# 45 kVA dry-type transformer, floor standing

**Who needs it and why**
- Contractors fitting out shops, workshops and offices that have a 480 V supply and need 120 V and 208 V for sockets and small machines.

**What it must do**
- Take 480 V, 60 Hz, three-phase (delta) and give 45 kVA at 208Y/120 V, continuously.
- Suit any site supply from 440 to 500 V, with the no-load output set within 2%. One electrician does this from the front with hand tools, supply off.
- Lose no more than 2 kW at full load.
- Survive a short circuit at its output until the site's breaker clears it.

**Where it stands**
- Indoors, in air up to 40 °C, 152 mm from walls, under occasional dripping water.
- No fans or liquid to look after.
- Winding temperature rise within UL 1561; 10 kV impulse level.
- Sound at most 45 dB.
- No 12 mm finger may reach live parts through an opening.

**Size and handling**
- At most 700 wide, 550 deep and 920 mm high, without conduit fittings.
- At most 200 kg.
- Moved by fork truck: forks 50 mm thick, 450 mm over their outer edges.
- Core and windings can be hoisted out for repair.

**What it connects to**
- Supply cables 14 to 2 AWG; load cables 6 AWG to 250 kcmil, with bending space to NEC 312.6(A), which is 114 mm for the largest.
- Cable insulation is good for 90 °C at the terminals.
- Conduit of trade size 2 (63 mm hole) through either side; one of trade size 3 1/2 (104 mm hole) at the left rear.
- Four 3/8 in floor anchors.

**Volume**
- 3,000 a year.

---

# From brief to design

## What the ratings ask for

- Line currents are 45,000/(√3 × 480) = 54 A in and 45,000/(√3 × 208) = 125 A out. A delta coil carries 54/√3 = 31 A.
- Losses are estimated at 1.7 kW: 1,520 W in windings and leads, 180 W in the core.
- For a hoist I take a quarter of 166 kg, doubled for a snatch: 815 N at each lifting point.
- A terminal fault is estimated to push a winding endways with 2.4 kN at its first peak when cold.

## Decisions

1. **Room air passes through the case.** A sealed case at the size limit has 2.7 m² of sides and top. At 10 W/m²K it would run 1,700/27 = 63 K over the room, with the windings hotter still. So air enters through the floor, rises through the coils and leaves under the lid at front and rear.

2. **The terminals stand under the coils, in the inlet air.** Above the core they would sit in the outlet air, and the load lugs are already estimated at 80 to 90 °C. Beside the coils, a case at the width limit leaves 97 mm at each side, less than the 114 mm that a large cable needs to bend. The lugs open downward, 114 above the floor pan. Lower clamps 204 high lift the core, and cables from the rear pass through their 90 mm grommets.

3. **The core has three legs of 66 x 102 at 165 centres.** With 120 V on 44 turns, each turn has 2.73 V. On 64.5 cm² of net steel that is 2.73/(4.44 × 60 × 0.00645) = 1.59 T. The joints are mitred, so that the flux keeps to the grain, and packs 3 thick lap one another's joints.

4. **The windings are aluminium.** The three coils hold about 29 kg of strip: 3 × (19 m × 78 mm² + 118 m × 18 mm²) × 2.7 g/cm³. Copper of equal resistance weighs about twice that. It would bring the mass to some 195 kg, before any saving in the core, while the size limits still have room for aluminium.

5. **The secondary lies inside, the primary outside.** Seven taps then come straight out at the front. With the primary inside, each would have to cross the secondary. Each tap is an eye folded in the strip, so it needs no weld. The tapped turns lie at mid-height, because turns left out at one end would make the windings thrust endways in a fault. The price is a primary that runs up and down its four layers in groups, with a crossover in the front duct.

6. **Each winding is split by a 10 mm duct at front and rear, with another between the windings.** Along the sides only the main duct is open, 8 wide, which leaves 11 between neighbouring coils. The insulation is a 220 °C system of aramid, glass polyester and baked varnish.

7. **Springs hold the coils.** Varnished coils settle, and a rigid clamp would go slack. Four jacks a coil each press with 670 N through disc springs, 2.7 kN in all. Four M10 tie rods at 1.7 kN carry 6.8 of the jacks' 8.0 kN. The rest passes through the clamped core.

8. **No bolt may close a turn round the flux.** Two M10 bolts a yoke pass outside the core. The two M6 bolts through it run in glass sleeves with an insulator at each end. Four bolts at 3.3 kN press the yoke with 13,200/(58 × 396) = 0.6 MPa. Each 9 mm hole raises the flux density beside it to 1.59 × 66/57 = 1.84 T.

9. **Bolted aluminium gets wide and conical washers.** An M6 joint at 4.2 kN on an 18 mm washer puts 19 MPa on the metal. The conical washer follows it as it creeps.

10. **The vents shed drips and stop fingers.** Each panel ends in a lip that slopes 35° up and inward under the lid's skirt. The two openings give (540 + 441) × 59 mm = 0.058 m². They would admit a hand, so a screen with 10 mm slots hangs inside them, 133 above the coils. The floor has 260 slots 8 wide, 0.080 m² in all.

11. **The core stands on rubber, directly over the feet.** Four neoprene pads, 36 square and 12 thick, pass through windows in the pan, so the thin pan carries none of the core. Rubber washers line the clamps' bolt holes and keep metal from carrying hum.

## Making it at 3,000 a year

- **Case, feet and clamps:** sheet steel of 1.5 to 4 mm, turret punched and bent. The case is powder coated, the clamps painted. This asks for straight bends, relief at corners and shared hole sizes.
- **Brackets and jack shoes:** sheared off strip, as wide as the strip.
- **Core:** sheared from one width of grain-oriented strip, 66 mm, and stacked.
- **Coils:** wound on aramid tubes with rounded corners, then varnished and baked.
- **Sticks, blocks, wedges, sleeves and terminal board:** sawn from glass-reinforced stock, so each needs only cuts, and the board its holes.
- **Flat insulation and pads:** die cut. Rubber washers are moulded, steatite spacers pressed and fired.
- **Straps:** aluminium flat, cut, bent and tinned except at the weld.
- **Bought:** lugs, crimp rings, cable, sleeving, grommets, fasteners, disc springs, conduit fittings and plates.

## Order of assembly

1. Wind the coils, laying in sticks, collars and leads; weld on the straps; fit tap sheet and bands.
2. Stack the lower yoke and legs and bolt on the lower clamps.
3. Lower the coils onto their blocks and drive the wedges.
4. Lace in the top yoke; fit upper blocks, upper clamps and tie rods.
5. Fit the neutral bar and terminal board, then varnish and bake.
6. Set the jacks, lock the tie rods, and fit lugs and jumpers.
7. Bolt this onto its pads on the welded base and connect the earth straps.
8. Fit sides, conduit fittings, rear panel, front panel and lid.

## Check against the brief

| Target | Verdict |
|---|---|
| 480 to 208Y/120 V | Met: 176/44 turns = 4 to 1 on tap 3 |
| 440 to 500 V within 2% | Met: taps run from 434 to 502 V; the widest step, 172 to 167 turns, leaves 1.5% |
| Set from the front | Met: eleven screws, then bolted jumpers |
| Losses 2 kW | To be tested; estimate 1.7 kW |
| Output short circuit | Open: the jacks are too weak (see below); then to be tested |
| No fans or liquid | Met: warm air rises by itself |
| Winding rise | To be tested, with walls at 152 mm; estimate 141 to 149 K against 150 K |
| 10 kV impulse | To be tested; the large lugs stand 27 from the front panel |
| 45 dB; dripping water | To be tested |
| 12 mm finger | Met: slots of 10 and 8; the sides' 36 mm hook holes open above the screen |
| 700 x 550 x 920 | Met: 616 x 470 x 819 over the screw heads |
| 200 kg | Met: 166 kg |
| Forks | Met for room: 500 x 70 between the feet. Lifting on the panels' lower edges is to be tested |
| Hoist | To be tested for clamps and tie rods; the edge of a lifting hole sees only 815/(2 × 4 × 19.5) = 5 MPa |
| Cable sizes, bending space | Sizes met by the lugs' ranges. Space not shown: 114 as drawn leaves nothing for tolerances or the rubber pads' sag, so the lugs must sit higher |
| 90 °C cable | To be tested; estimate 80 to 90 °C at the load lugs |
| Conduits, anchors | Met: holes of 63 and 104; four square holes of 11 |

**Weak spots**

- Winding rise and load lug temperature have almost no reserve. The heat run decides both.
- After 0.5 mm of settling the jacks hold 2.1 kN a coil, less than the 2.4 kN cold peak, so the springs may give briefly. Each millimetre between the windings' middles may add 1.3 kN, so the winder must hold them within 1. For the resulting 3.7 kN the jacks need stiffer discs, and the tie rods a pull to match.
- The slots stop a finger but not a 2.5 mm tool, so the case falls short of a strict IP30. The rating must drop to IP20.
- The vent ledges stand over the clamps' ends, so the sides must come off before the core is hoisted out.
- At 35% load the losses are about 180 + 0.35² × 1,520 = 366 W, or 2.3%. The US minimum of 98.4% (10 CFR 431.196) allows 256 W; at its 75 °C reference the estimate is still about 320 W. Sale there needs a core with less loss or thicker strip. The buyer must name any other markets, whose minimums are to be checked.

design.py (build123d, millimetres) builds the pieces and their assembly, and ends with product, the parts list, where each made piece names the folder of its shop programs. Its other words: bodies: what moves as one, the first standing still; joins: how the copies of a body hold; joints: a tree, each at 0 in the pose drawn; after: joints that move first; holds_by: the pair that keeps a setting, or hand, or load; order: each copy with the way it comes from, and how far; show: about six seconds of the product at work; comes_out: pulls right out; in_place: wound, tied or threaded where it sits; yearly: how many are made in a year; spec: the ratings, loads, sizes and flows of such a product; tools: tool points with their payload; harnesses: wires and cables with their ends, holds and runs, cut to length. Part 1 of 2:

FILE: design.py
"""45 kVA ventilated dry-type transformer, 480 V delta to 208Y/120 V, aluminium windings."""
import math
from collections import namedtuple

from build123d import *


both = (-1, 1)

# Case
height = 819
case_w, case_d = 597, 455
case_bottom = 70
sheet, sheet_r = 1.5, 1.5
sheet_bend = sheet + sheet_r
relief = 2
corner_r = 3.5

# Case screws, 1/4-20; the teeth under their heads bond the panels through the paint
screw_d, screw_pitch, screw_l = 6.35, 1.27, 13
screw_flats, screw_head_h, screw_flange_d, screw_flange_t, screw_dent_d, screw_dent = 9.5, 6.2, 14.5, 1.3, 7, 0.7
screw_flange_r, screw_slot_w, screw_slot = 0.6, 1.6, 2.5
screw_hole, screw_point = 8, 1
weld_nut_flats, weld_nut_h, weld_nut_pilot_d, weld_nut_pilot = 11.1, 5.6, 7.8, 1
base_screw_z, base_screw_step, base_screw_y = 84, 242, 128
lid_screw_y, lid_screw_z = 152, 795
dimple_d, dimple_h = 16, 1.5  # spaces the lid's skirt off the side

# Lid
lid_play = 0.25
lid_w = case_w + 2 * (dimple_h + lid_play + sheet)
lid_d, skirt_h, seam = 460, 48, 0.3
baffle_w, baffle_y = 396, 115
baffle_h, baffle_flange, baffle_jig_x, baffle_jig_y = 95, 25, 170, 15
screen_w, screen_d, screen_z = 552, 348, height - baffle_h - 2 * sheet
screen_slot_w, screen_fields = 10, ((-152, 2), (0, 15), (152, 2))  # each field's middle and rows

# Front and rear panels
Cover = namedtuple("Cover", "width opening screw_x screw_z screw_step screw_rows base_screws")
front_cover = Cover(width=590, opening=543, screw_x=282, screw_z=165, screw_step=168, screw_rows=4, base_screws=(-base_screw_step, 0, base_screw_step))
rear_cover = Cover(width=540, opening=444, screw_x=250, screw_z=base_screw_z, screw_step=284, screw_rows=3, base_screws=())
covers = (front_cover, rear_cover)
shoulder_z, lip_z = 683, 690
lip_run, lip_angle, lip_upstand = 50, 35, 13
lip_play = 1.5  # the lips end between the side flanges, so that the panels pull straight off

# Sides
hook_w, hook_l, hook_z, hook_angle = 36, 28, 745, 45
large_hole, large_y, large_z = 104, 157, 312  # conduit of trade size 3 1/2
small_hole, small_y, small_z = 63, 180, 118  # conduit of trade size 2; a locknut of 81 turns clear of the pan
knockout_h = 0.8
left_knockouts = [(35, large_y, 239)]  # trade size 1, clear of the large hole
right_knockouts = [(small_hole, s * small_y, small_z) for s in both]  # load at the front, supply at the rear, both lower than the lugs' mouths
side_earth_y, side_earth_z = 178, 416
spare_hole, spare_y, spare_z = 8, 188, 497
ledge_l, ledge_w, ledge_flange_l, ledge_flange_h, ledge_play = 451, 21, 440, 20, 1.5
cheek_l, cheek_h, cheek_play = 56, 34, 2
cheek_reach = [(case_w - cover.opening) / 2 - sheet + lip_play - cheek_play for cover in covers]

# Base
foot_t, foot_w, foot_l, foot_h, foot_x = 3, 42, 450, 72, 292
anchor_hole, anchor_r, anchor_x, anchor_y = 11, 1, 262, 212  # square, for 3/8 in bolts
pan_t = 2
pan_top, pan_bend = foot_h + pan_t, pan_t + sheet_r
pan_rim, pan_end_l, pan_play = 26, 280, 0.2
pan_w = case_w - 2 * (sheet + pan_play)
slot_l, slot_w, slot_pitch, slot_count = 40, 8, (48, 16), (10, 26)
base_earth_x, base_earth_y, base_earth_pitch = 268, -140, 26  # the earth bolts' heads lie inside the feet, clear of a truck's forks
earth_stud_spots = [(-s * base_earth_x, -s * base_earth_y) for s in both]
earth_bar_spots = [(-base_earth_x, base_earth_y - k * base_earth_pitch) for k in range(2)]
pad_window, pad_window_r = 38, 3  # the core's pads stand through the pan on the feet

# Plates on the front panel: width, height, thickness
rating_plate, rating_at = (198, 104, 0.3), (2, 613)
primary_plate, primary_at = (80, 104, 1.5), (-175, 634)
secondary_plate, secondary_at = (78, 128, 1.5), (164, 621)
feeder_plate, feeder_x = (154, 50, 1.5), -13
plate_r = 2

# The installer's conduit fittings on the left side
seal_d, seal_t, seal_dish = 130, 1, 1.3
seal_washer = (6.4, 25, 1.5)
seal_dent_d, seal_dent, seal_dent_circle, seal_dent_turn = 4, 0.4, 119, 40
seal_play, seal_bar_turn = 0.3, 45
seal_bar_l, seal_bar_w, seal_bar_t, seal_bar_r, seal_nut_d, seal_nut_h = 126, 20, 3, 3, 12, 6
seal_screw = dict(d=6, length=12, head_d=12, high=4.6, head_r=2.5, recess=(6.5, 1.2, 5))
elbow_d, elbow_wall, elbow_reach, elbow_tilt = 66, 3, 44, 16
elbow_arcs = ((58, 60), (114, 30))  # radius and angle of the middle line
elbow_seam = ((-40, 22), (-10, 40), (50, 62), (104, 72), (114, 62))  # the body's rim, along the conduit and out from the wall
elbow_slit_w, elbow_slit_l, elbow_hook = 10, 15, (12, 10, 3)
ear_w, ear_t, ear_span, ear_back, ear_out = 18, 5, 22, 10, 12
ear_screw = dict(d=5, length=42, head_d=10, high=4, head_r=2.5, recess=(5, 1, 4))
peep_d, peep_back = 8, 42
nipple_d, nipple_l, nipple_pitch = 60, 14, 2.2
locknut_d, locknut_t, locknut_notches, locknut_notch_r = 72, 5, 8, 4

# Core: 64.5 cm2 net, 1.59 T at 2.73 V a turn
leg_w, stack, leg_pitch = 66, 102, 165
lamination, pack_t, joint_shift = 0.3, 3, 4
core_w = 2 * leg_pitch + leg_w
phase_x = (-leg_pitch, 0, leg_pitch)  # phases 3, 2, 1

# Coils: 44 turns of two strips 10.5 x 3.7 in two layers, crossed over between them, under 184 turns of 4.9 x 3.7 in four
# The cover adds 0.2 to a strip, and a layer is one pitch higher than its turns.
# Both are wound the same way round, so their starts, in the innermost layers, are the like ends.
# The tapped turns lie at mid-height, so that the ampere-turns of both windings stay nearly level on every tap, which keeps the thrust of a fault low.
# For this the primary's strip drops down the front duct after two full layers. The top turns go up in the third layer and come back in the fourth;
# the third then runs on to the foot, and the fourth opens its first turn and rises to tap 1. Aramid packing fills the open pitches and parts the groups.
secondary_turns, secondary_strip, secondary_strands = 44, (10.5, 3.7), 2
tap_turns = (184, 180, 176, 172, 167, 163, 159)
primary_turns, primary_strip = tap_turns[0], (4.9, 3.7)
layer_turns, turn_pitch, top_turns = 47, 5.2, 11
winding_h, margin, yoke_gap = 250, 12, 26
coil_h = winding_h + 2 * margin
window_h = coil_h + 2 * yoke_gap
wedge_w, wedge_l, wedge_gap, wedge_tip = 50, 200, 6, 1  # 1 in 50: driven 35 more or less, the two pairs of a coil take up 1.4 either way
tube_play, tube_t, tube_r = 1, 2, 6
half_build, duct, duct_tip, side_duct, barrier_t = 8, 10, 0.5, 8, 1
stick_w, stick_x, side_stick_turn = 10, 23, 22
stick_waist, stick_head, stick_flank = 5, 2, 2
corner_stick_d, thin_stick_d = 9.5, 6
stick_end = 3  # sticks and barrier end short of the collars, so that the blocks bear on the turns alone
stick_l = coil_h - 2 * stick_end
block_w, block_h, upper_block_h = 12, yoke_gap, 10
band_w, band_t = 12, 0.5
butt_gap, wrap_lap, joggle_run, joggle_r, varnish = 1, 16, 6, 4, 0.1


def grown(outline, by, ends=0):
    """A coil outline (half width, half depth, corner radius) after a further build, drawn out at front and rear by a duct."""
    return outline[0] + by, outline[1] + by + ends, outline[2] + by


def corner_spots(under, over, d):
    """Where a round stick touches both walls of the duct between two outlines, at each of its four corners."""
    x, y = under[0] - under[2], under[1] - under[2]
    near, far, apart = under[2] + d / 2, over[2] - d / 2, over[1] - over[2] - y
    rise = (near ** 2 - far ** 2 + apart ** 2) / (2 * apart)
    return [(i * (x + math.sqrt(near ** 2 - rise ** 2)), j * (y + rise)) for j in both for i in both]


tube_in = (leg_w / 2 + tube_play, stack / 2 + wedge_gap, tube_r)
secondary_in = grown(tube_in, tube_t)
secondary_out = grown(secondary_in, 2 * half_build, duct)
barrier_in = grown(secondary_out, side_duct, duct - side_duct)
primary_in = grown(barrier_in, barrier_t)
primary_out = grown(primary_in, 2 * half_build, duct)
secondary_mid, primary_mid = (grown(inner, half_build, duct) for inner in (secondary_in, primary_in))
stick_y = [y + duct / 2 for y in (secondary_in[1] + half_build, secondary_out[1], primary_in[1] + half_build)]
secondary_duct, primary_duct = (grown(secondary_in, half_build), secondary_mid), (grown(primary_in, half_build), primary_mid)
# The corner sticks carry the taut strip round the corners of all three ducts, within 2.5 of its line; the windings stay 7.5 apart
corner_stick_spots = corner_spots(secondary_out, barrier_in, corner_stick_d) + corner_spots(*primary_duct, corner_stick_d)
thin_stick_spots = corner_spots(*secondary_duct, thin_stick_d) + corner_spots(*primary_duct, thin_stick_d)
block_l = primary_out[1] - secondary_in[1]
block_y = secondary_in[1] + block_l / 2

# Taps: eyes folded in the strip of the outer layer, odd numbers left, even right, tap 1 on top
tap_set, tap_x, tap_eye, tap_slit = 3, 16, 21, 0.4
tap_h, tap_t = primary_strip
tap_y = -primary_out[1]
finish_z = margin + (layer_turns - top_turns - 0.5) * turn_pitch
tap_spots = [((-1) ** n * tap_x, finish_z - (primary_turns - turns) * turn_pitch) for n, turns in enumerate(tap_turns, 1)]
tap_sheet_w, tap_sheet_h, tap_sheet_t = 62, 242, 0.5
tap_sheet_z = coil_h - margin - tap_sheet_h / 2
tap_window = (22, 11, 2)  # 3 of play all round a tap's root
band_rise = 2 * turn_pitch - band_w / 2
band_levels = (2 * margin, *[z + band_rise for _, z in tap_spots[::2]])  # one at the foot of the coil, one over each odd tap

# Clamps and mounts
pad_w, pad_t, die_cut_r = 36, 12, 3
snubber_d, snubber_t, snubber_bore, snubber_neck, snubber_taper, snubber_r = 26, 5, 10.5, 16, 0.25, 1
clamp_l, clamp_t, clamp_flange, lower_clamp_h, upper_clamp_h = 576, 4, 50, 204, 80
liner_l, liner_h, liner_t = 440, 68, 1
clamp_y = stack / 2 + liner_t
mount_x, mount_bolt_l, flange_y = 270, 45, 78
rod_x, rod_d, rod_l = 265, 10, 400
bolt_sleeve_d, bolt_sleeve_bore, bolt_sleeve_l = 14, 10.2, stack - 6
bolt_sleeve_play = 1
end_bolt_x, yoke_bolt_x, bolt_rise = (core_w + bolt_sleeve_d) / 2 + bolt_sleeve_play, leg_pitch / 2, leg_w / 2  # all four bolts lie on the yoke's middle line
yoke_hole = 9  # the sheets beside it run at 1.84 T over a few millimetres
insulator_bore, insulator_d, insulator_t = 8.4, 22, 3
yoke_sleeve_d, yoke_sleeve_bore, yoke_sleeve_l = 8, 6.2, 2 * (clamp_y + clamp_t) + insulator_t
lift_hole, lift_x, lift_z = 25, 242, 48
clamp_stud_x, clamp_stud_z = 50, 25
cable_hole, cable_hole_x, cable_hole_z = 100, 160, 72
grommet_bore, grommet_d, grommet_lip = 90, 108, 3
core_earth_w, core_earth_l, core_earth_end, core_earth_z = 20, 52, 11, 80
liner_notch_w, liner_notch_z = core_earth_w + 4, 37
m6_hole, m8_hole, m10_hole = 6.6, 9, 11
clamp_bolt_holes = [(d, s * x, bolt_rise) for s in both for d, x in ((m10_hole, end_bolt_x), (yoke_hole, yoke_bolt_x))]

# Coil jacks: over each upper block a screw stands on a shoe, and its nut presses three disc springs against the clamp
# Squeezed by 1.5, a stack gives 670 N: 2.7 kN a coil, and 2.1 kN once the coil has settled 0.5. It has 0.75 left for the 0.5 that a hot coil grows.
jack_d, jack_pitch, jack_l, jack_y = 8, 1.25, 25, 89
jack_x = [x + s * stick_x for x in phase_x for s in both]
jack_disc, jack_disc_free, jack_discs, jack_squeeze = (8.2, 23, 0.8), 1.55, 3, 1.5
jack_spring_h = jack_discs * jack_disc_free - jack_squeeze
shoe_l, shoe_t = 24, 2

# Levels of the core and coils; the clamps' seats lie level with the window edges of the yokes
clamp_z = foot_h + pad_t
lower_seat = clamp_z + lower_clamp_h
coil_z = lower_seat + block_h
coil_top = coil_z + coil_h
upper_seat = coil_top + block_h
core_mid = coil_z + coil_h / 2

# Leads, as (y, z) from the coil's lower end
lead_r, lead_edge_r, lead_lap, lead_play, sleeve_t, bead_room = 3.6, 20, 15, 0.5, 0.5, 5
(h_lead_w, h_lead_t), x_lead_w, x_lead_t = primary_strip, secondary_strip[0], secondary_strands * secondary_strip[1]
lead_x, lead_drop, lead_turn_y, lead_end_y = 10, 12, -122, -153
lead_run_y = lead_turn_y - lead_edge_r - x_lead_w / 2
h_start_y, h_duct_y, h_crossing = -98.5, -109.5, 7
x_start_y, x_finish_y = (-inner[1] - sleeve_t - x_lead_t / 2 for inner in (secondary_in, secondary_mid))
h_sleeve_y, x_sleeve_x, neutral_sleeve_drop = -128, -28, 24

# Terminals: one row in the inlet air under the coils, X3 H3 X2 H2 X1 H1 X0; drops are from the coil's lower end
strap_w, strap_t, strap_r, strap_step, strap_bolt_pitch = 30, 6, 9, 56, 24
h_strap_jog, x_strap_jog = -(margin + h_lead_t + strap_t) / 2, lead_drop - (x_lead_t + strap_t) / 2
link_w, link_t = 25, 3
board_drop, jumper_drop = 48, 83
mouth_drop = 126  # the lugs open downward, 114 over the pan: the bending space of 250 kcmil by NEC 312.6(A)
strap_bolt_drops = [board_drop + s * strap_bolt_pitch / 2 for s in both]
lug_m6, lug_m8 = 6.4, 8.4  # lug M6 and lug M8
board_l, board_h, board_t, board_y, board_hole = 560, 50, 10, -153, 7
pad_y = board_y - board_t
bracket_w, bracket_tail, bracket_over = 30, 17, 12
bracket_hole_z = strap_bolt_drops[1] - block_h - clamp_t
spacer_d, spacer_l, spacer_chamfer = 20, 30, 0.5
spacer_x = [(s * leg_pitch - strap_step) / 2 for s in both]
neutral_x, neutral_y = leg_pitch + strap_step, board_y + spacer_l + link_t
x_strap_x = (*[x - strap_step for x in phase_x], neutral_x)
neutral_from, neutral_to = -leg_pitch - lead_x - x_lead_w / 2 - bead_room, neutral_x + strap_w / 2 + bead_room
neutral_drop = board_drop + link_w / 2 + bead_room
board_holes = sorted([*[(x, 0) for x in spacer_x], *[(s * rod_x, -strap_bolt_pitch / 2) for s in both],
                      *[(x, s * strap_bolt_pitch / 2) for x in (*phase_x, *x_strap_x) for s in both]])
small_lug = dict(w=13, l=30, h=14, tang=5, eye=7, barrel=13, bore=8, hole=lug_m6)  # 14 to 2 AWG
large_lug = dict(w=25, l=51, h=28, tang=6, eye=12, barrel=25, bore=16, hole=lug_m8)  # 6 AWG to 250 kcmil
twin_lug = {**large_lug, "w": 42, "ways": 2}  # for the neutral and the bonding jumper
earth_bar = {**small_lug, "w": 2 * base_earth_pitch, "ways": 4, "eyes": 2}  # for supply earth, load earth, bonding jumper and electrode
h_lug_drop, x_lug_drop = (mouth_drop - lug["l"] + lug["eye"] for lug in (small_lug, large_lug))
lug_rib, lug_rib_play = 3, 0.5
strap_end = mouth_drop - lug_rib - lug_rib_play
lug_floor, lug_r, lug_screw_h, lug_socket_depth = 2, 1.5, 3, 4
ring_w, ring_t, ring_neck, ring_ramp, ring_l, ring_lift = 12, 2, 10, 5, 27, 0.25  # lug M6
ring_barrel, ring_bore = 8.5, 5.5  # for 6 AWG
tap_ring_turns, line_ring_turns = (-15, -15, -155), (230, -50, -50)

# Standard fasteners, by thread size
across_flats = {6: 10, 8: 13, 10: 16}
head_h = {6: 4, 8: 5.3, 10: 6.4}
nut_h = {6: 5.2, 8: 6.8, 10: 8.4}
washer_size = {6: (6.4, 12, 1.6), 8: (8.4, 16, 1.6), 10: (10.5, 20, 2)}
wide_size = {6: (6.4, 18, 1.6), 8: (8.4, 24, 2)}
conical_size = {6: (6.4, 14, 1.5), 8: (8.4, 18, 2), 10: (10.2, 20, 1.5)}
rod_disc, rod_disc_rise = (10.2, 28, 1.25), 0.25  # 0.8 when free: a rod pulls 1.7 kN, hot or cold, and so keeps the jacks' thrust off the core's joints
lock_collar = {8: (6, 5.2, 1.2), 10: (7.5, 6.4, 3)}
bolt_point = 0.6

on_base = (Align.CENTER, Align.CENTER, Align.MIN)
hanging = (Align.CENTER, Align.CENTER, Align.MAX)


def bent(plane, points, t, r):
    """The section of a strip of thickness t whose middle line runs through the points, bent to the inside radius r (one for all bends, or a list)."""
    radii = r if isinstance(r, list) else [r] * (len(points) - 2)
    spots = [Vector(*p) for p in points]
    ways = [(b - a).normalized() for a, b in zip(spots, spots[1:])]
    normals = [Vector(-w.Y, w.X) for w in (ways[0], *ways, ways[-1])]
    mitres = [(a + b) * (t / 2 / (1 + a.dot(b))) for a, b in zip(normals, normals[1:])]
    with BuildSketch(plane) as section:
        with BuildLine():
            Polyline(*[p - m for p, m in zip(spots, mitres)], *[p + m for p, m in zip(spots, mitres)][::-1], close=True)
        make_face()
        for spot, mitre, before, after, inside in zip(spots[1:], mitres[1:], ways, ways[1:], radii):
            inward = mitre * math.copysign(1, before.cross(after).Z)
            for corner, radius in ((spot + inward, inside), (spot - inward, inside + t)):
                fillet(section.vertices().sort_by_distance(corner)[0], radius)
    return section.sketch


def channel(plane, width, back, tip, t, r):
    """The section of a U of that outside width, with the outside of its back and the tips of its legs at the given levels."""
    half, middle = (width - t) / 2, back + math.copysign(t / 2, tip - back)
    return bent(plane, [(-half, tip), (-half, middle), (half, middle), (half, tip)], t, r)


def facing(at, normal):
    """A place whose z axis is the normal."""
    return Location(Plane(at, x_dir=(0, 1, 0) if normal[0] else (1, 0, 0), z_dir=normal))


def winding_section(inner, outer):
    """Two halves of covered strip and layer paper, parted by air ducts at front and rear; along the sides they lie close."""
    under, over = grown(inner, half_build), grown(inner, half_build, duct)
    with BuildSketch() as ducts:
        RectangleRounded(2 * over[0], 2 * over[1], over[2])
        RectangleRounded(2 * under[0], 2 * under[1], under[2], mode=Mode.SUBTRACT)
        Rectangle(2 * (over[0] - duct_tip), 2 * outer[1], mode=Mode.INTERSECT)
    with BuildSketch() as section:
        RectangleRounded(2 * outer[0], 2 * outer[1], outer[2])
        RectangleRounded(2 * inner[0], 2 * inner[1], inner[2], mode=Mode.SUBTRACT)
        add(ducts.sketch, mode=Mode.SUBTRACT)
    return section.sketch


# ---- Case

def flange_screw_levels(cover):
    return [cover.screw_z + k * cover.screw_step for k in range(cover.screw_rows)]


def screw_spots(cover):
    return [(s * cover.screw_x, z) for s in both for z in flange_screw_levels(cover)] + [(x, base_screw_z) for x in cover.base_screws]


def make_foot():
    with BuildPart() as foot:
        m = foot_t / 2
        extrude(bent(Plane.XZ, [(-foot_w, m), (-m, m), (-m, foot_h - m), (-foot_w, foot_h - m)], foot_t, foot_t), foot_l / 2, both=True)
        with BuildSketch():
            with Locations(*[(anchor_x - foot_x, s * anchor_y) for s in both]):
                RectangleRounded(anchor_hole, anchor_hole, anchor_r)
        extrude(amount=foot_t, mode=Mode.SUBTRACT)
        with Locations(*[(mount_x - foot_x, s * flange_y, foot_h) for s in both]):
            Hole(m10_hole / 2, foot_t)
        with Locations(*[(base_earth_x - foot_x, s * y, foot_h) for _, y in earth_bar_spots for s in both]):
            Hole(screw_hole / 2, foot_t)
    return foot.part


def make_bottom_pan():
    with BuildPart() as pan:
        with BuildSketch():
            Rectangle(pan_w - 2 * (pan_bend + relief), case_d - 2 * (pan_bend + relief))
        extrude(amount=pan_t)
        for s, cover in zip(both, covers):
            y = s * (case_d - pan_t) / 2
            extrude(bent(Plane.YZ, [(0, pan_t / 2), (y, pan_t / 2), (y, pan_rim)], pan_t, sheet_r), cover.opening / 2 - lip_play, both=True)
        extrude(channel(Plane.XZ, pan_w, 0, pan_rim, pan_t, sheet_r), pan_end_l / 2, both=True)
        z = base_screw_z - foot_h
        with Locations(*[facing((x, -case_d / 2, z), (0, -1, 0)) for x in front_cover.base_screws],
                       *[facing((s * pan_w / 2, k * base_screw_y, z), (s, 0, 0)) for s in both for k in both]):
            Hole(screw_hole / 2, pan_t)
        with BuildSketch():
            with GridLocations(*slot_pitch, *slot_count):
                SlotOverall(slot_l, slot_w)
            with GridLocations(2 * mount_x, 2 * flange_y, 2, 2):
                RectangleRounded(pad_window, pad_window, pad_window_r)
            with Locations(*earth_stud_spots, *earth_bar_spots):
                Circle(m6_hole / 2)
        extrude(amount=pan_t, mode=Mode.SUBTRACT)
    return pan.part


def side_panel(ends, knockouts, opened):
    """A side, its outer face on x = 0 and its flanges toward -x, for the covers at -y and +y; an opened one has the holes of the installer's fittings."""
    top = height - sheet
    near, far = ((case_w - cover.opening) / 2 for cover in ends)
    half, m = (case_d - sheet) / 2, sheet / 2
    lean = math.radians(hook_angle)
    with BuildPart() as side:
        extrude(bent(Plane.XY.offset(case_bottom), [(-near, -half), (-m, -half), (-m, half), (-far, half)], sheet, corner_r), top - case_bottom, dir=(0, 0, 1))
        # The flanges' tops clear the lid's bends
        with Locations(*[(0, s * case_d / 2, top) for s in both]):
            Box(case_w, 2 * (corner_r + sheet + relief), 2 * relief, mode=Mode.SUBTRACT)
        with Locations(*[facing((cover.screw_x - case_w / 2, s * case_d / 2, z), (0, s, 0)) for s, cover in zip(both, ends) for z in flange_screw_levels(cover)]):
            Hole(screw_hole / 2, sheet)
        for level, mode in ((0, Mode.ADD), (-sheet, Mode.SUBTRACT)):
            with Locations(*[facing((level, s * lid_screw_y, lid_screw_z), (1, 0, 0)) for s in both]):
                Cone(dimple_d / 2 + dimple_h, dimple_d / 2, dimple_h, align=on_base, mode=mode)
        with BuildSketch(Plane.YZ):
            with Locations(*[(s * lid_screw_y, lid_screw_z) for s in both]):
                Circle(screw_hole / 2)
            with Locations(*[(s * base_screw_y, base_screw_z) for s in both]):
                Circle(screw_hole / 2)
            with Locations((0, hook_z + hook_l - hook_w / 2)):
                Circle(hook_w / 2)
                Rectangle(hook_w, hook_w / 2, align=(Align.CENTER, Align.MAX))
            with Locations((0, hook_z - relief)):
                Rectangle(hook_w, hook_w, align=(Align.CENTER, Align.MAX), mode=Mode.SUBTRACT)
            if opened:
                for d, y, z in ((large_hole, large_y, large_z), (small_hole, small_y, small_z), (m6_hole, side_earth_y, side_earth_z), (spare_hole, spare_y, spare_z)):
                    with Locations((-y, z)):
                        Circle(d / 2)
        extrude(amount=sheet_bend, both=True, mode=Mode.SUBTRACT)
        # The tongue of the hook hole leans inward
        extrude(bent(Plane.XZ, [(-m, hook_z - relief), (-m, hook_z), (-m - (hook_l - hook_w / 2) * math.sin(lean), hook_z + (hook_l - hook_w / 2) * math.cos(lean))], sheet, sheet_r), hook_w / 2 - relief, both=True)
        with BuildSketch(Plane((-m, 0, hook_z), x_dir=(0, 1, 0), z_dir=(math.cos(lean), 0, math.sin(lean)))):
            with Locations((0, hook_l - hook_w / 2)):
                Circle(hook_w / 2 - relief)
                Rectangle(hook_w, hook_w, align=(Align.CENTER, Align.MAX), mode=Mode.SUBTRACT)
        extrude(amount=m, both=True)
        for d, y, z in knockouts:
            for level, mode in ((0, Mode.SUBTRACT), (-sheet, Mode.ADD)):
                with Locations(facing((level, -y, z), (-1, 0, 0))):
                    Cylinder(d / 2, knockout_h, align=on_base, mode=mode)
    return side.part


def make_left_side():
    return side_panel(covers[::-1], left_knockouts, opened=True)


def make_right_side():
    return side_panel(covers, right_knockouts, opened=False)


def lipped_panel(cover):
    """Front or rear; its inner face on y = 0."""
    m = sheet / 2
    lip_top = lip_z + lip_run * math.tan(math.radians(lip_angle))
    with BuildPart() as panel:
        with BuildSketch(Plane.XZ):
            with Locations((0, (case_bottom + shoulder_z) / 2)):
                Rectangle(cover.width, shoulder_z - case_bottom)
        extrude(amount=sheet)
        extrude(bent(Plane.YZ, [(-m, shoulder_z), (-m, lip_z), (lip_run - m, lip_top), (lip_run - m, lip_top + lip_upstand)], sheet, sheet_r), cover.opening / 2 - lip_play, both=True)
        with BuildSketch(Plane.XZ):
            with Locations(*screw_spots(cover)):
                Circle(screw_hole / 2)
        extrude(amount=sheet, mode=Mode.SUBTRACT)
    return panel.part


def make_cover_panel():
    return lipped_panel(front_cover)


def make_rear_panel():
    return lipped_panel(rear_cover)


def make_lid():
    """Its top on z = 0. The side skirts close the corners over the ends of the front and rear skirts."""
    flat_w, flat_d = lid_w - 2 * (sheet_bend + seam), lid_d - 2 * (sheet_bend + seam)
    drop = sheet_bend + seam
    with BuildPart() as lid:
        extrude(channel(Plane.XZ, lid_w, 0, -skirt_h, sheet, sheet_r), flat_d / 2, both=True)
        extrude(channel(Plane.YZ, lid_d, 0, -skirt_h, sheet, sheet_r), flat_w / 2, both=True)
        with Locations(*[(s * (lid_w - sheet) / 2, 0, -drop) for s in both]):
            Box(sheet, lid_d, skirt_h - drop, align=hanging)
        with Locations(*[(0, s * (lid_d - sheet) / 2, -drop) for s in both]):
            Box(lid_w - 2 * (sheet + seam), sheet, skirt_h - drop, align=hanging)
        with BuildSketch(Plane.YZ):
            with Locations(*[(s * lid_screw_y, lid_screw_z - height) for s in both]):
                Circle(screw_hole / 2)
        extrude(amount=lid_w / 2, both=True, mode=Mode.SUBTRACT)
    return lid.part


def make_baffle():
    m = sheet / 2
    with BuildPart() as baffle:
        extrude(bent(Plane.YZ, [(sheet - baffle_flange, m - baffle_h), (m, m - baffle_h), (m, -m), (baffle_flange, -m)], sheet, sheet_r), baffle_w / 2, both=True)
        with Locations(*[(s * baffle_jig_x, baffle_jig_y, 0) for s in both]):
            Hole(screw_hole / 2, sheet)
    return baffle.part


def make_vent_screen():
    """Hangs under the baffles from lip to lip and from ledge to ledge, so that a hand in a vent stays above all that is live or hot. It comes off with the lid"""
    with BuildPart() as screen:
        with BuildSketch():
            Rectangle(screen_w, screen_d)
            for y, rows in screen_fields:
                with Locations((0, y)):
                    with GridLocations(*slot_pitch, slot_count[0], rows):
                        SlotOverall(slot_l, screen_slot_w, mode=Mode.SUBTRACT)
        extrude(amount=sheet)
    return screen.part


def make_right_vent_ledge():
    """Closes the way down past the screen's end: a shelf with a wing behind each flange of the side, and a cheek beside each lip.
    The side's inner face on x = 0, the shelf's top on z = 0"""
    m, root = sheet / 2, sheet_bend + relief
    with BuildPart() as ledge:
        extrude(bent(Plane.XZ, [(-ledge_w, -m), (-m, -m), (-m, ledge_flange_h)], sheet, sheet_r), ledge_flange_l / 2, both=True)
        for s, reach in zip(both, cheek_reach):
            extrude(bent(Plane.XZ.offset(-s * (ledge_l - cheek_l) / 2), [(-root, -m), (m - reach, -m), (m - reach, -cheek_h)], sheet, sheet_r), cheek_l / 2, both=True)
    return ledge.part


def make_left_vent_ledge():
    right_hand = make_right_vent_ledge()
    with BuildPart() as ledge:
        mirror(right_hand, Plane.YZ)
    return ledge.part


def make_case_screw():
    """Indented hexagon washer head, 3/8 in across flats."""
    with BuildPart() as screw:
        Cylinder(screw_d / 2, screw_l, align=hanging)
        chamfer(screw.edges().sort_by(Axis.Z)[0], screw_point)
        Cylinder(screw_flange_d / 2, screw_flange_t, align=on_base)
        fillet(screw.edges().sort_by(Axis.Z)[-1], screw_flange_r)
        add(hexagon(screw_flats, screw_head_h))
        with Locations((0, 0, screw_head_h)):
            Hole(screw_dent_d / 2, screw_dent)
    return screw.part


def make_slotted_screw():
    with BuildPart() as screw:
        add(make_case_screw())
        with Locations((0, 0, screw_head_h)):
            Box(screw_slot_w, screw_flange_d, screw_slot, align=hanging, mode=Mode.SUBTRACT)
    return screw.part


def make_weld_nut():
    """Its pilot sets it in the sheet's hole, below z = 0."""
    with BuildPart() as nut:
        add(hexagon(weld_nut_flats, weld_nut_h))
        Cylinder(weld_nut_pilot_d / 2, weld_nut_pilot, align=hanging)
        Hole(screw_d / 2)
    return nut.part


def plate(width, high, thick):
    with BuildPart() as tag:
        with BuildSketch():
            RectangleRounded(width, high, plate_r)
        extrude(amount=thick)
    return tag.part


def make_rating_plate():
    return plate(*rating_plate)


def make_primary_plate():
    return plate(*primary_plate)


def make_secondary_plate():
    return plate(*secondary_plate)


def make_feeder_plate():
    return plate(*feeder_plate)


def make_blanking_cover():
    """Its sunk middle centres it in the hole."""
    edge = large_hole / 2 - seal_play
    under, over = ([(m6_hole / 2, t - seal_dish), (edge - t, t - seal_dish), (edge - t, t), (seal_d / 2, t)] for t in (0, seal_t))
    with BuildPart() as seal:
        with BuildSketch(Plane.XZ):
            Polygon(*under, *reversed(over), align=None)
        revolve()
        with Locations((0, 0, seal_t)):
            with PolarLocations(seal_dent_circle / 2, 3, seal_dent_turn):
                Hole(seal_dent_d / 2, seal_dent)
    return seal.part


def make_blanking_bar():
    with BuildPart() as bar:
        with BuildSketch():
            RectangleRounded(seal_bar_w, seal_bar_l, seal_bar_r)
        extrude(amount=-seal_bar_t)
        Cylinder(seal_nut_d / 2, seal_nut_h, align=hanging)
        Hole(seal_screw["d"] / 2)
    return bar.part


def make_blanking_washer():
    return ring(*seal_washer)


def pan_screw(d, length, head_d, high, head_r, recess):
    with BuildPart() as screw:
        Cylinder(head_d / 2, high, align=on_base)
        fillet(screw.edges().sort_by(Axis.Z)[-1], head_r)
        Cylinder(d / 2, length, align=hanging)
        with Locations((0, 0, high)):
            for turn in (0, 90):
                Box(*recess, rotation=(0, 0, turn), mode=Mode.SUBTRACT)
    return screw.part


def make_blanking_screw():
    return pan_screw(**seal_screw)


def elbow_line():
    with BuildLine() as middle:
        end, way = Vector(), Vector(0, 1)
        for radius, angle in elbow_arcs:
            arc = JernArc(end, way, radius, -angle)
            end, way = arc @ 1, arc % 1
        Line(end, end + way * elbow_reach)
    return Plane.XZ * middle.wire()


def elbow_run(radius):
    path = elbow_line()
    with BuildPart() as run:
        with BuildSketch():
            Circle(radius)
        sweep(path=path)
    return run.part


def make_conduit_elbow():
    """A 90 degree squeeze connector: its shoulder on z = 0, its mouth toward +x. The cover lies inside the body's rim and hooks in at the heel."""
    radius, (heel_x, heel_z) = elbow_d / 2, elbow_seam[0]
    body, cover, bore = (elbow_run(radius + k * elbow_wall) for k in (1, 0, -1))
    mouth, _, axis_z = elbow_line() @ 1
    ear_x, ear_y = mouth - ear_back, radius + ear_out
    screw = pan_screw(**ear_screw)
    with BuildPart() as elbow:
        add(body)
        with BuildSketch(Plane.XZ):
            Polygon((heel_x, 0), (elbow_seam[-1][0], 0), *reversed(elbow_seam), align=None)
        extrude(amount=elbow_d, both=True, mode=Mode.INTERSECT)
        add(cover)
        with Locations((-radius - elbow_wall, 0, heel_z)):
            Box(*elbow_hook, align=hanging)
        # Two pairs of ears, drawn together across the slit by the clamp screws
        with BuildSketch(*[Plane.XY.offset(axis_z + s * ear_span / 2) for s in both]):
            with Locations((ear_x, 0)):
                SlotCenterToCenter(2 * ear_y, ear_w, rotation=90)
        extrude(amount=ear_t / 2, both=True)
        add(bore, mode=Mode.SUBTRACT)
        with BuildSketch(Plane.XZ):
            throat = nipple_d / 2 - elbow_wall
            Polygon((throat, -nipple_l), (nipple_d / 2, -nipple_l), (nipple_d / 2, 0), (radius, 0), (radius, elbow_wall), (throat, elbow_wall), align=None)
        revolve()
        with Locations((mouth, 0, axis_z)):
            Box(2 * elbow_slit_l, 2 * ear_y, elbow_slit_w, mode=Mode.SUBTRACT)
        with Locations(*[(ear_x, s * ear_y, axis_z + (ear_span + ear_t) / 2) for s in both]):
            add(screw)
        with Locations((mouth - peep_back, 0, axis_z + radius)):
            Hole(peep_d / 2, radius)
    return elbow.part


def make_conduit_locknut():
    with BuildPart() as nut:
        with BuildSketch():
            Circle(locknut_d / 2)
            with PolarLocations((locknut_d + locknut_notch_r) / 2, locknut_notches):
                Circle(locknut_notch_r, mode=Mode.SUBTRACT)
            Circle(nipple_d / 2, mode=Mode.SUBTRACT)
        extrude(amount=locknut_t)
    return nut.part


# ---- Core and clamps

def core_packet(outline):
    """Packs of sheets, shifted to and fro so that each laps the joints of its neighbours. The outline is a function of the shift."""
    with BuildPart() as packet:
        for first, s in enumerate(both):
            with BuildSketch(*[Plane.XY.offset(k * pack_t - stack / 2) for k in range(first, stack // pack_t, 2)]):
                Polygon(*outline(s * joint_shift), align=None)
            extrude(amount=pack_t)
    return packet.part


def make_yoke():
    """Mitred at both ends, notched for the centre leg and punched for two bolts; its window edge on y = 0."""
    inner, half = core_w / 2 - leg_w, leg_w / 2
    corners = [(-inner, 0), (-half, 0), (0, half), (half, 0), (inner, 0), (core_w / 2, leg_w), (-core_w / 2, leg_w)]
    with BuildPart() as yoke:
        add(core_packet(lambda shift: [(x + shift, y) for x, y in corners]))
        with Locations(*[(s * yoke_bolt_x, bolt_rise) for s in both]):
            Hole(yoke_hole / 2)
    return yoke.part


def make_outer_leg():
    half, end = leg_w / 2, window_h / 2
    corners = [(-half, -end), (half, -end - leg_w), (half, end + leg_w), (-half, end)]
    return core_packet(lambda shift: [(x, y - shift) for x, y in corners])


def make_centre_leg():
    """Its points lie off the middle; every other pack is turned over."""
    half, end = leg_w / 2, window_h / 2
    return core_packet(lambda shift: [(s * x, s * y) for s in both for x, y in ((half, end + shift), (shift, end + half), (-half, end - shift))])


def make_lower_clamp():
    """A channel: its back on y = 0, the seat of the coil blocks on z = 0."""
    m = clamp_t / 2
    with BuildPart() as clamp:
        extrude(bent(Plane.YZ, [(-clamp_flange, -m), (-m, -m), (-m, m - lower_clamp_h), (-clamp_flange, m - lower_clamp_h)], clamp_t, clamp_t), clamp_l / 2, both=True)
        with BuildSketch(Plane.XZ):
            for d, x, z in clamp_bolt_holes:
                with Locations((x, -z)):
                    Circle(d / 2)
            with Locations((clamp_stud_x, clamp_stud_z - lower_clamp_h), (0, -core_earth_z)):
                Circle(m6_hole / 2)
            with Locations(*[(s * cable_hole_x, cable_hole_z - lower_clamp_h) for s in both]):
                Circle(cable_hole / 2)
        extrude(amount=clamp_t, mode=Mode.SUBTRACT)
        for d, x, z in ((m10_hole, rod_x, 0), (snubber_neck, mount_x, -lower_clamp_h)):
            with Locations(*[(s * x, clamp_y - flange_y, z) for s in both]):
                Hole(d / 2, clamp_t)
    return clamp.part


def make_upper_clamp():
    """An angle with the lifting holes: its back on y = 0, the seat of the coil blocks on z = 0."""
    m = clamp_t / 2
    with BuildPart() as clamp:
        extrude(bent(Plane.YZ, [(-clamp_flange, m), (-m, m), (-m, upper_clamp_h)], clamp_t, clamp_t), clamp_l / 2, both=True)
        with BuildSketch(Plane.XZ):
            for d, x, z in clamp_bolt_holes:
                with Locations((x, z)):
                    Circle(d / 2)
            with Locations(*[(s * lift_x, lift_z) for s in both]):
                Circle(lift_hole / 2)
        extrude(amount=clamp_t, mode=Mode.SUBTRACT)
        with Locations(*[(s * rod_x, clamp_y - flange_y, 0) for s in both]):
            Hole(m10_hole / 2, clamp_t)
        with Locations(*[(x, clamp_y - jack_y, 0) for x in jack_x]):
            Hole(m8_hole / 2, clamp_t)
    return clamp.part


def make_board_bracket():
    """Its seat on z = 0, the tie rod through the origin."""
    m, face = clamp_t / 2, board_y + flange_y
    with BuildPart() as bracket:
        extrude(bent(Plane.YZ, [(bracket_tail, m), (face + m, m), (face + m, bracket_hole_z + bracket_over)], clamp_t, clamp_t), bracket_w / 2, both=True)
        Hole(m10_hole / 2, clamp_t)
        with Locations(facing((0, face, bracket_hole_z), (0, -1, 0))):
            Hole(m6_hole / 2, clamp_t)
    return bracket.part


def make_clamp_liner():
    """Parts a clamp from its yoke, the seat of the coil blocks on y = 0. At the lower front clamp the notch takes the core's earth strip."""
    with BuildPart() as liner:
        with BuildSketch() as outline:
            Rectangle(liner_l, liner_h, align=(Align.CENTER, Align.MIN))
            with Locations((0, liner_notch_z)):
                Rectangle(liner_notch_w, liner_h, align=(Align.CENTER, Align.MIN), mode=Mode.SUBTRACT)
            fillet(outline.vertices(), die_cut_r)
            for d, x, z in clamp_bolt_holes:
                with Locations((x, z)):
                    Circle(d / 2, mode=Mode.SUBTRACT)
        extrude(amount=liner_t)
    return liner.part


def make_bolt_sleeve():
    """Keeps a clamp bolt off the edges of the sheets. It is well short of the stack, so that the clamps bear on the core alone."""
    return ring(bolt_sleeve_bore, bolt_sleeve_d, bolt_sleeve_l)


def make_yoke_sleeve():
    """Runs through yoke and clamps into the insulators, so that a yoke bolt closes no turn round the flux."""
    return ring(yoke_sleeve_bore, yoke_sleeve_d, yoke_sleeve_l)


def make_yoke_insulator():
    return ring(insulator_bore, insulator_d, insulator_t)


def make_core_earth_strip():
    """The core's only bond: the lower front clamp presses it on the bared outer sheet. Its bolt through the origin."""
    with BuildPart() as strip:
        with BuildSketch():
            with Locations((0, core_earth_end)):
                RectangleRounded(core_earth_w, core_earth_l, die_cut_r, align=(Align.CENTER, Align.MAX))
            Circle(m6_hole / 2, mode=Mode.SUBTRACT)
        extrude(amount=liner_t)
    return strip.part


def make_cable_grommet():
    """Lines a lower clamp's hole, by which the cables pass from the elbow to the front, in the cool air under the core."""
    with BuildPart() as grommet:
        Cylinder(cable_hole / 2, clamp_t)
        with Locations(*[(0, 0, s * (clamp_t + grommet_lip) / 2) for s in both]):
            Cylinder(grommet_d / 2, grommet_lip)
        Hole(grommet_bore / 2)
    return grommet.part


def make_isolation_pad():
    with BuildPart() as pad:
        with BuildSketch():
            RectangleRounded(pad_w, pad_w, die_cut_r)
            Circle(m10_hole / 2, mode=Mode.SUBTRACT)
        extrude(amount=pad_t)
    return pad.part


def make_isolation_washer():
    """Its neck lines the clamp's hole, so that no metal carries the hum to the base."""
    with BuildPart() as washer:
        Cylinder(snubber_d / 2, snubber_t, align=on_base)
        fillet(washer.edges().sort_by(Axis.Z)[-1], snubber_r)
        Cone(snubber_neck / 2 - snubber_taper, snubber_neck / 2, clamp_t, align=hanging)
        Hole(snubber_bore / 2)
    return washer.part


# ---- Coils

def butted(inner, t, gap=butt_gap):
    """A strip laid once round a coil outline, its ends that far apart at the front: middle line, thickness and inside radii."""
    x, y, _ = grown(inner, t / 2)
    return [(gap / 2, -y), (x, -y), (x, y), (-x, y), (-x, -y), (-gap / 2, -y)], t, [inner[2]] * 4


def joggled(inner, t):
    """The same with one end stepped under the other."""
    line, _, radii = butted(inner, t, 0)
    level = line[0][1]
    under = level + t + varnish
    return [*line[:-1], (-2 * joggle_run, level), (-joggle_run, under), (wrap_lap, under)], t, radii + [joggle_r] * 2


tube_wrap = butted(tube_in, tube_t)
barrier_wrap = joggled(barrier_in, barrier_t)
secondary_collar_wrap, secondary_outer_collar_wrap = (butted(inner, half_build, x_lead_w + 2 * (lead_x + sleeve_t + lead_play)) for inner in (secondary_in, secondary_mid))
primary_collar_wrap, primary_outer_collar_wrap = (butted(inner, half_build, h_lead_w + 2 * (sleeve_t + lead_play)) for inner in (primary_in, primary_mid))


def wrapped(wrap, high):
    with BuildPart() as strip:
        extrude(bent(Plane.XY, *wrap), high, dir=(0, 0, 1))
    return strip.part


def make_coil_tube():
    """Its butt seam lies at the rear, where the wedges hold it off the core."""
    return wrapped(tube_wrap, coil_h)


def flat_lead(x, line, w, t, skin):
    """A lead of that section, bent on its flat along a line of (y, z); with a skin, the outside of its sleeving."""
    with BuildPart() as lead:
        extrude(bent(Plane.YZ.offset(x), line, t + 2 * skin, lead_r - skin), w / 2 + skin, both=True)
    return lead.part


def x_lead(end_x, skin=0):
    """The secondary's start: down, forward, and on edge to the left. It is long, so that it sheds the winding's heat before the lug."""
    run = [(lead_x, lead_turn_y + x_lead_w), (lead_x, lead_run_y), (end_x, lead_run_y)]
    with BuildPart() as lead:
        add(flat_lead(lead_x, [(x_start_y, margin), (x_start_y, -lead_drop), (run[0][1], -lead_drop)], x_lead_w, x_lead_t, skin))
        extrude(bent(Plane.XY.offset(-lead_drop), run, x_lead_w + 2 * skin, lead_edge_r - skin), x_lead_t / 2 + skin, both=True)
    return lead.part


def neutral_lead(drop, skin=0):
    """The secondary's finish: down, forward past the clamp, and down behind the neutral bar."""
    y = neutral_y + x_lead_t / 2
    return flat_lead(-lead_x, [(x_finish_y, margin), (x_finish_y, -lead_drop), (y, -lead_drop), (y, -drop)], x_lead_w, x_lead_t, skin)


def h_lead(end_y, skin=0):
    """The primary's start: over the top of the inner layers, down the front duct, and out between the ends of the lower collar."""
    top = margin + winding_h
    line = [(h_start_y, top), (h_start_y, top + h_crossing), (h_duct_y, top + h_crossing), (h_duct_y, margin / 2), (end_y, margin / 2)]
    return flat_lead(0, line, h_lead_w, h_lead_t, skin)


def crossover():
    """From the top of the primary's second layer, down the front duct beside the start, to the lowest of the third layer's top turns."""
    high, low = (margin + winding_h - (turns + 0.5) * turn_pitch for turns in (0, top_turns))
    y, reach = -stick_y[-1], (duct + half_build) / 2
    return flat_lead(lead_x, [(y + reach, high), (y, high), (y, low), (y - reach, low)], h_lead_w, h_lead_t, 0)


def make_secondary_winding():
    """Start and finish are folded out at the bottom, their two strips face to face. Both leave at the front, so that the turns are whole."""
    with BuildPart() as winding:
        extrude(Plane.XY.offset(margin) * winding_section(secondary_in, secondary_out), winding_h)
        add(x_lead(bead_room - strap_step - strap_w / 2))
        add(neutral_lead(neutral_drop))
    return winding.part


def make_secondary_collar():
    """Collars, each a pack of thin plies, fill the margins and pass the blocks' thrust to the layers. The leads come out between the ends."""
    return wrapped(secondary_collar_wrap, margin)


def make_secondary_outer_collar():
    return wrapped(secondary_outer_collar_wrap, margin)


def make_barrier():
    """Parts the two windings. Its lap lies in the rear duct, between the sticks."""
    return wrapped(barrier_wrap, stick_l)

def tap_loop():
    """The strip is drawn out at its mark as the turn is laid, bared, and folded on its flat round a pin; it stays in the height of its own turn.
    The neck keeps its paper, and is squeezed shut and tied against the pull. The coil's face on y = 0."""
    with BuildPart() as loop:
        with BuildSketch() as outside:
            Rectangle(tap_window[0], tap_t, align=(Align.CENTER, Align.MIN))
            Rectangle(2 * tap_t + tap_slit, tap_eye, align=(Align.CENTER, Align.MAX))
            with Locations((0, -tap_eye)):
                Circle(lug_m6 / 2 + tap_t)
            fillet(outside.vertices().sort_by_distance((0, -tap_eye / 2))[:4], lead_r)
        extrude(amount=tap_h / 2, both=True)
        with BuildSketch() as inside:
            Rectangle(tap_slit, tap_eye, align=(Align.CENTER, Align.MAX))
            with Locations((0, -tap_eye)):
                Circle(lug_m6 / 2)
            fillet(inside.vertices().sort_by_distance((0, -tap_eye / 2))[:2], lead_r + tap_t)
        extrude(amount=tap_h / 2, both=True, mode=Mode.SUBTRACT)
    return loop.part


def make_primary_winding():
    """The finish is tap 1; its tail lies under the top band."""
    loop = tap_loop()
    with BuildPart() as winding:
        extrude(Plane.XY.offset(margin) * winding_section(primary_in, primary_out), winding_h)
        add(h_lead(lead_end_y))
        add(crossover())
        with Locations(*[(x, tap_y, z) for x, z in tap_spots]):
            add(loop)
    return winding.part


def make_primary_collar():
    return wrapped(primary_collar_wrap, margin)


def make_primary_outer_collar():
    return wrapped(primary_outer_collar_wrap, margin)


def make_coil_band():
    """Turns of tape round the outer layer and the tap sheet; from the sheet's edges they run straight to the coil's corners."""
    x, y, r = primary_out
    corner, edge = Vector(x - r, r - y), Vector(tap_sheet_w / 2, tap_y - tap_sheet_t)
    reach = edge - corner
    touch = corner + (reach.normalized() * r).rotate(Axis.Z, math.degrees(math.acos(r / reach.length)))
    with BuildSketch() as inside:
        RectangleRounded(2 * x, 2 * y, r)
        Polygon(edge, touch, (-touch.X, touch.Y), (-edge.X, edge.Y), align=None)
    with BuildPart() as band:
        with BuildSketch():
            offset(inside.sketch, band_t)
            add(inside.sketch, mode=Mode.SUBTRACT)
        extrude(amount=band_w)
    return band.part


def bar(width, depth, high):
    with BuildPart() as length:
        Box(width, depth, high, align=on_base)
    return length.part


stick_corner = [(stick_waist / 2, duct / 2 - stick_head - stick_flank), (stick_w / 2, duct / 2 - stick_head), (stick_w / 2, duct / 2)]
dogbone = [(i * x, j * y) for i, j in ((1, 1), (-1, 1), (-1, -1), (1, -1)) for x, y in stick_corner[::i * j]]


def make_duct_stick():
    with BuildPart() as stick:
        with BuildSketch():
            Polygon(*dogbone, align=None)
        extrude(amount=stick_l)
    return stick.part


def make_side_stick():
    return bar(side_duct, stick_w, stick_l)


def round_stick(d):
    """Taped on the corner of the layer below, before the next goes over it."""
    with BuildPart() as stick:
        Cylinder(d / 2, stick_l, align=on_base)
    return stick.part


def make_corner_stick():
    return round_stick(corner_stick_d)


def make_thin_corner_stick():
    return round_stick(thin_stick_d)


def make_core_wedge():
    """One of a folding pair, its back on x = 0. The first is stuck to the leg, thin end up; the second is driven down between it and the tube."""
    with BuildPart() as wedge:
        with BuildSketch(Plane.XZ):
            Polygon((0, -wedge_l / 2), (wedge_gap - wedge_tip, -wedge_l / 2), (wedge_tip, wedge_l / 2), (0, wedge_l / 2), align=None)
        extrude(amount=wedge_w / 2, both=True)
    return wedge.part


def make_coil_block():
    return bar(block_w, block_l, block_h)


def make_upper_coil_block():
    return bar(block_w, block_l, upper_block_h)


def make_jack_shoe():
    """Spreads the thrust of a jack screw's tip over its block."""
    return bar(block_w, shoe_l, shoe_t)


def make_tap_sheet():
    """Thin paper that is worked over the taps one by one, and keeps spanner and washers off the turns. The coil's lower end on y = 0."""
    with BuildPart() as paper:
        with BuildSketch():
            with Locations((0, tap_sheet_z)):
                RectangleRounded(tap_sheet_w, tap_sheet_h, die_cut_r)
            with Locations(*tap_spots):
                RectangleRounded(*tap_window, mode=Mode.SUBTRACT)
        extrude(amount=tap_sheet_t)
    return paper.part


# ---- Terminals. A strap has the coil's end on z = 0 and the coil below it.

h_strap_line, x_strap_line = ([(lead_end_y + lead_lap, jog), (pad_y - strap_t / 2, jog), (pad_y - strap_t / 2, strap_end)] for jog in (h_strap_jog, x_strap_jog))
neutral_strap_line = [(neutral_y + strap_t / 2, neutral_drop), (neutral_y + strap_t / 2, x_strap_jog), *x_strap_line[1:]]
strap_bolt_holes = [(m6_hole, drop) for drop in strap_bolt_drops]  # two bolts keep the torque on a lug's screw off the lead
h_pad_holes = [(lug_m6, h_lug_drop), (lug_m6, jumper_drop), *strap_bolt_holes]
x_pad_holes = [(lug_m8, x_lug_drop), *strap_bolt_holes]


def strap(line, holes):
    with BuildPart() as lead:
        extrude(bent(Plane.YZ, line, strap_t, strap_r), strap_w / 2, both=True)
        for d, z in holes:
            with Locations(facing((0, pad_y, z), (0, -1, 0))):
                Hole(d / 2, strap_t)
    return lead.part


def make_h_strap():
    return strap(h_strap_line, h_pad_holes)


def make_x_strap():
    return strap(x_strap_line, x_pad_holes)


def make_neutral_strap():
    return strap(neutral_strap_line, x_pad_holes)


def make_neutral_bar():
    """The star point; the middle phase at x = 0."""
    with BuildPart() as link:
        with Locations((neutral_from, 0)):
            Box(neutral_to - neutral_from, link_w, link_t, align=(Align.MIN, Align.CENTER, Align.MIN))
        with Locations(*[(x, 0) for x in spacer_x]):
            Hole(board_hole / 2)
    return link.part


def make_neutral_spacer():
    """Braces the neutral bar on the terminal board."""
    with BuildPart() as spacer:
        Cylinder(spacer_d / 2, spacer_l, align=on_base)
        chamfer(spacer.edges().filter_by(GeomType.CIRCLE), spacer_chamfer)
        Hole(board_hole / 2)
    return spacer.part


def sleeving(lead, end):
    """Glass braid on a lead, from the winding to short of the weld."""
    with BuildPart() as sleeve:
        add(lead(end, sleeve_t))
        add(lead(end), mode=Mode.SUBTRACT)
    return sleeve.part


def make_lead_sleeve():
    return sleeving(x_lead, x_sleeve_x)


def make_neutral_sleeve():
    return sleeving(neutral_lead, neutral_sleeve_drop)


def make_primary_sleeve():
    return sleeving(h_lead, h_sleeve_y)


def make_terminal_board():
    with BuildPart() as board:
        Box(board_l, board_h, board_t, align=on_base)
        with Locations(*[(x, y, board_t) for x, y in board_holes]):
            Hole(board_hole / 2)
    return board.part


def cable_lug(w, l, h, tang, eye, barrel, bore, hole, ways=1, eyes=1, rib=0):
    """A screw lug on z = 0, its bolts on the x axis; the cables come in from +y. A rib hooks over the end of the strap, against turning."""
    middle, bore_z = l - eye - barrel / 2, lug_floor + bore / 2
    way_x = [(k - (ways - 1) / 2) * w / ways for k in range(ways)]
    with BuildPart() as lug:
        with BuildSketch(Plane.YZ) as section:
            Polygon((-eye, 0), (l - eye, 0), (l - eye, h), (l - eye - barrel, h), (l - eye - barrel, tang), (-eye, tang), align=None)
            fillet(section.vertices().group_by(Axis.Y)[-1], lug_r)
        extrude(amount=w / 2, both=True)
        if rib:
            with Locations((0, l - eye - rib / 2)):
                Box(w, rib, rib, align=hanging)
        with GridLocations(w / eyes, 0, eyes, 1):
            Hole(hole / 2)
        with Locations(*[facing((x, middle, bore_z), (0, 1, 0)) for x in way_x]):
            Hole(bore / 2, barrel / 2)
        with Locations(*[(x, middle, h) for x in way_x]):
            Cylinder(bore / 2, lug_screw_h, align=on_base)
        with BuildSketch(Plane.XY.offset(h + lug_screw_h)):
            with Locations(*[(x, middle) for x in way_x]):
                RegularPolygon(bore / 4, 6, major_radius=False)
        extrude(amount=-lug_socket_depth, mode=Mode.SUBTRACT)
    return lug.part


def make_h_lug():
    return cable_lug(**small_lug, rib=lug_rib)


def make_x_lug():
    return cable_lug(**large_lug, rib=lug_rib)


def make_neutral_lug():
    return cable_lug(**twin_lug, rib=lug_rib)


def make_earth_lug():
    return cable_lug(**small_lug)


def make_earth_bar():
    return cable_lug(**earth_bar)


ring_mouth = Plane((ring_l, 0, ring_barrel / 2 + ring_lift), x_dir=(0, 1, 0), z_dir=(1, 0, 0))


def make_crimp_ring():
    """A tubular lug on z = 0, its bolt through the origin; the cable leaves toward +x."""
    with BuildPart() as lug:
        with BuildSketch(ring_mouth):
            Circle(ring_barrel / 2)
        extrude(amount=ring_neck - ring_l)
        with BuildSketch(Plane.XZ):
            Polygon((ring_neck, ring_t), (ring_neck + ring_ramp, ring_t + ring_barrel), (ring_neck, ring_t + ring_barrel), align=None)
        extrude(amount=ring_barrel, both=True, mode=Mode.SUBTRACT)
        with BuildSketch():
            SlotCenterPoint((ring_neck / 2, 0), (0, 0), ring_w)
            Circle(lug_m6 / 2, mode=Mode.SUBTRACT)
        extrude(amount=ring_t)
        with Locations(ring_mouth):
            Hole(ring_bore / 2, ring_l - ring_neck - ring_ramp)
    return lug.part


# ---- Standard fasteners

def hexagon(flats, high):
    with BuildPart() as head:
        Cylinder(flats * 0.58, high, align=on_base)
        chamfer(head.edges().filter_by(GeomType.CIRCLE), flats * 0.075)
        with BuildSketch():
            RegularPolygon(flats / 2, 6, major_radius=False)
        extrude(amount=high, mode=Mode.INTERSECT)
    return head.part


def ring(bore, outside, thick):
    with BuildPart() as washer:
        Cylinder(outside / 2, thick, align=on_base)
        Hole(bore / 2)
    return washer.part


def make_bolt(d, length):
    with BuildPart() as bolt:
        Cylinder(d / 2, length, align=hanging)
        chamfer(bolt.edges().sort_by(Axis.Z)[0], bolt_point)
        add(hexagon(across_flats[d], head_h[d]))
    return bolt.part


def make_nut(d):
    with BuildPart() as nut:
        add(hexagon(across_flats[d], nut_h[d]))
        Hole(d / 2)
    return nut.part


def make_lock_nut(d):
    with BuildPart() as nut:
        add(hexagon(across_flats[d], nut_h[d]))
        with Locations((0, 0, nut_h[d])):
            Cone(*lock_collar[d], align=on_base)
        Hole(d / 2)
    return nut.part


def make_washer(d):
    return ring(*washer_size[d])


def make_wide_washer(d):
    return ring(*wide_size[d])


def make_conical_washer(d):
    return ring(*conical_size[d])


def make_rod_disc():
    bore, outside, thick = rod_disc
    return ring(bore, outside, thick + rod_disc_rise)


def make_jack_spring():
    return ring(*jack_disc[:2], jack_spring_h)


def make_tie_rod():
    with BuildPart() as rod:
        Cylinder(rod_d / 2, rod_l, align=hanging)
        chamfer(rod.edges().filter_by(GeomType.CIRCLE), bolt_point)
    return rod.part


# ---- Places

left, right, front, rear, down, up = (-1, 0, 0), (1, 0, 0), (0, -1, 0), (0, 1, 0), (0, 0, -1), (0, 0, 1)
half_turns = (Rot(0, 0, 0), Rot(0, 0, 180))
overturned = Rot(0, 180, 0)
upright = Rot(90, 0, 0)

face_y = -case_d / 2 - sheet
front_screws = [facing((x, face_y, z), front) for x, z in screw_spots(front_cover)]
rear_screws = [facing((x, -face_y, z), rear) for x, z in screw_spots(rear_cover)]
side_screws = [facing((s * case_w / 2, k * base_screw_y, base_screw_z), (s, 0, 0)) for s in both for k in both]
lid_screws = [facing((s * lid_w / 2, k * lid_screw_y, lid_screw_z), (s, 0, 0)) for s in both for k in both]
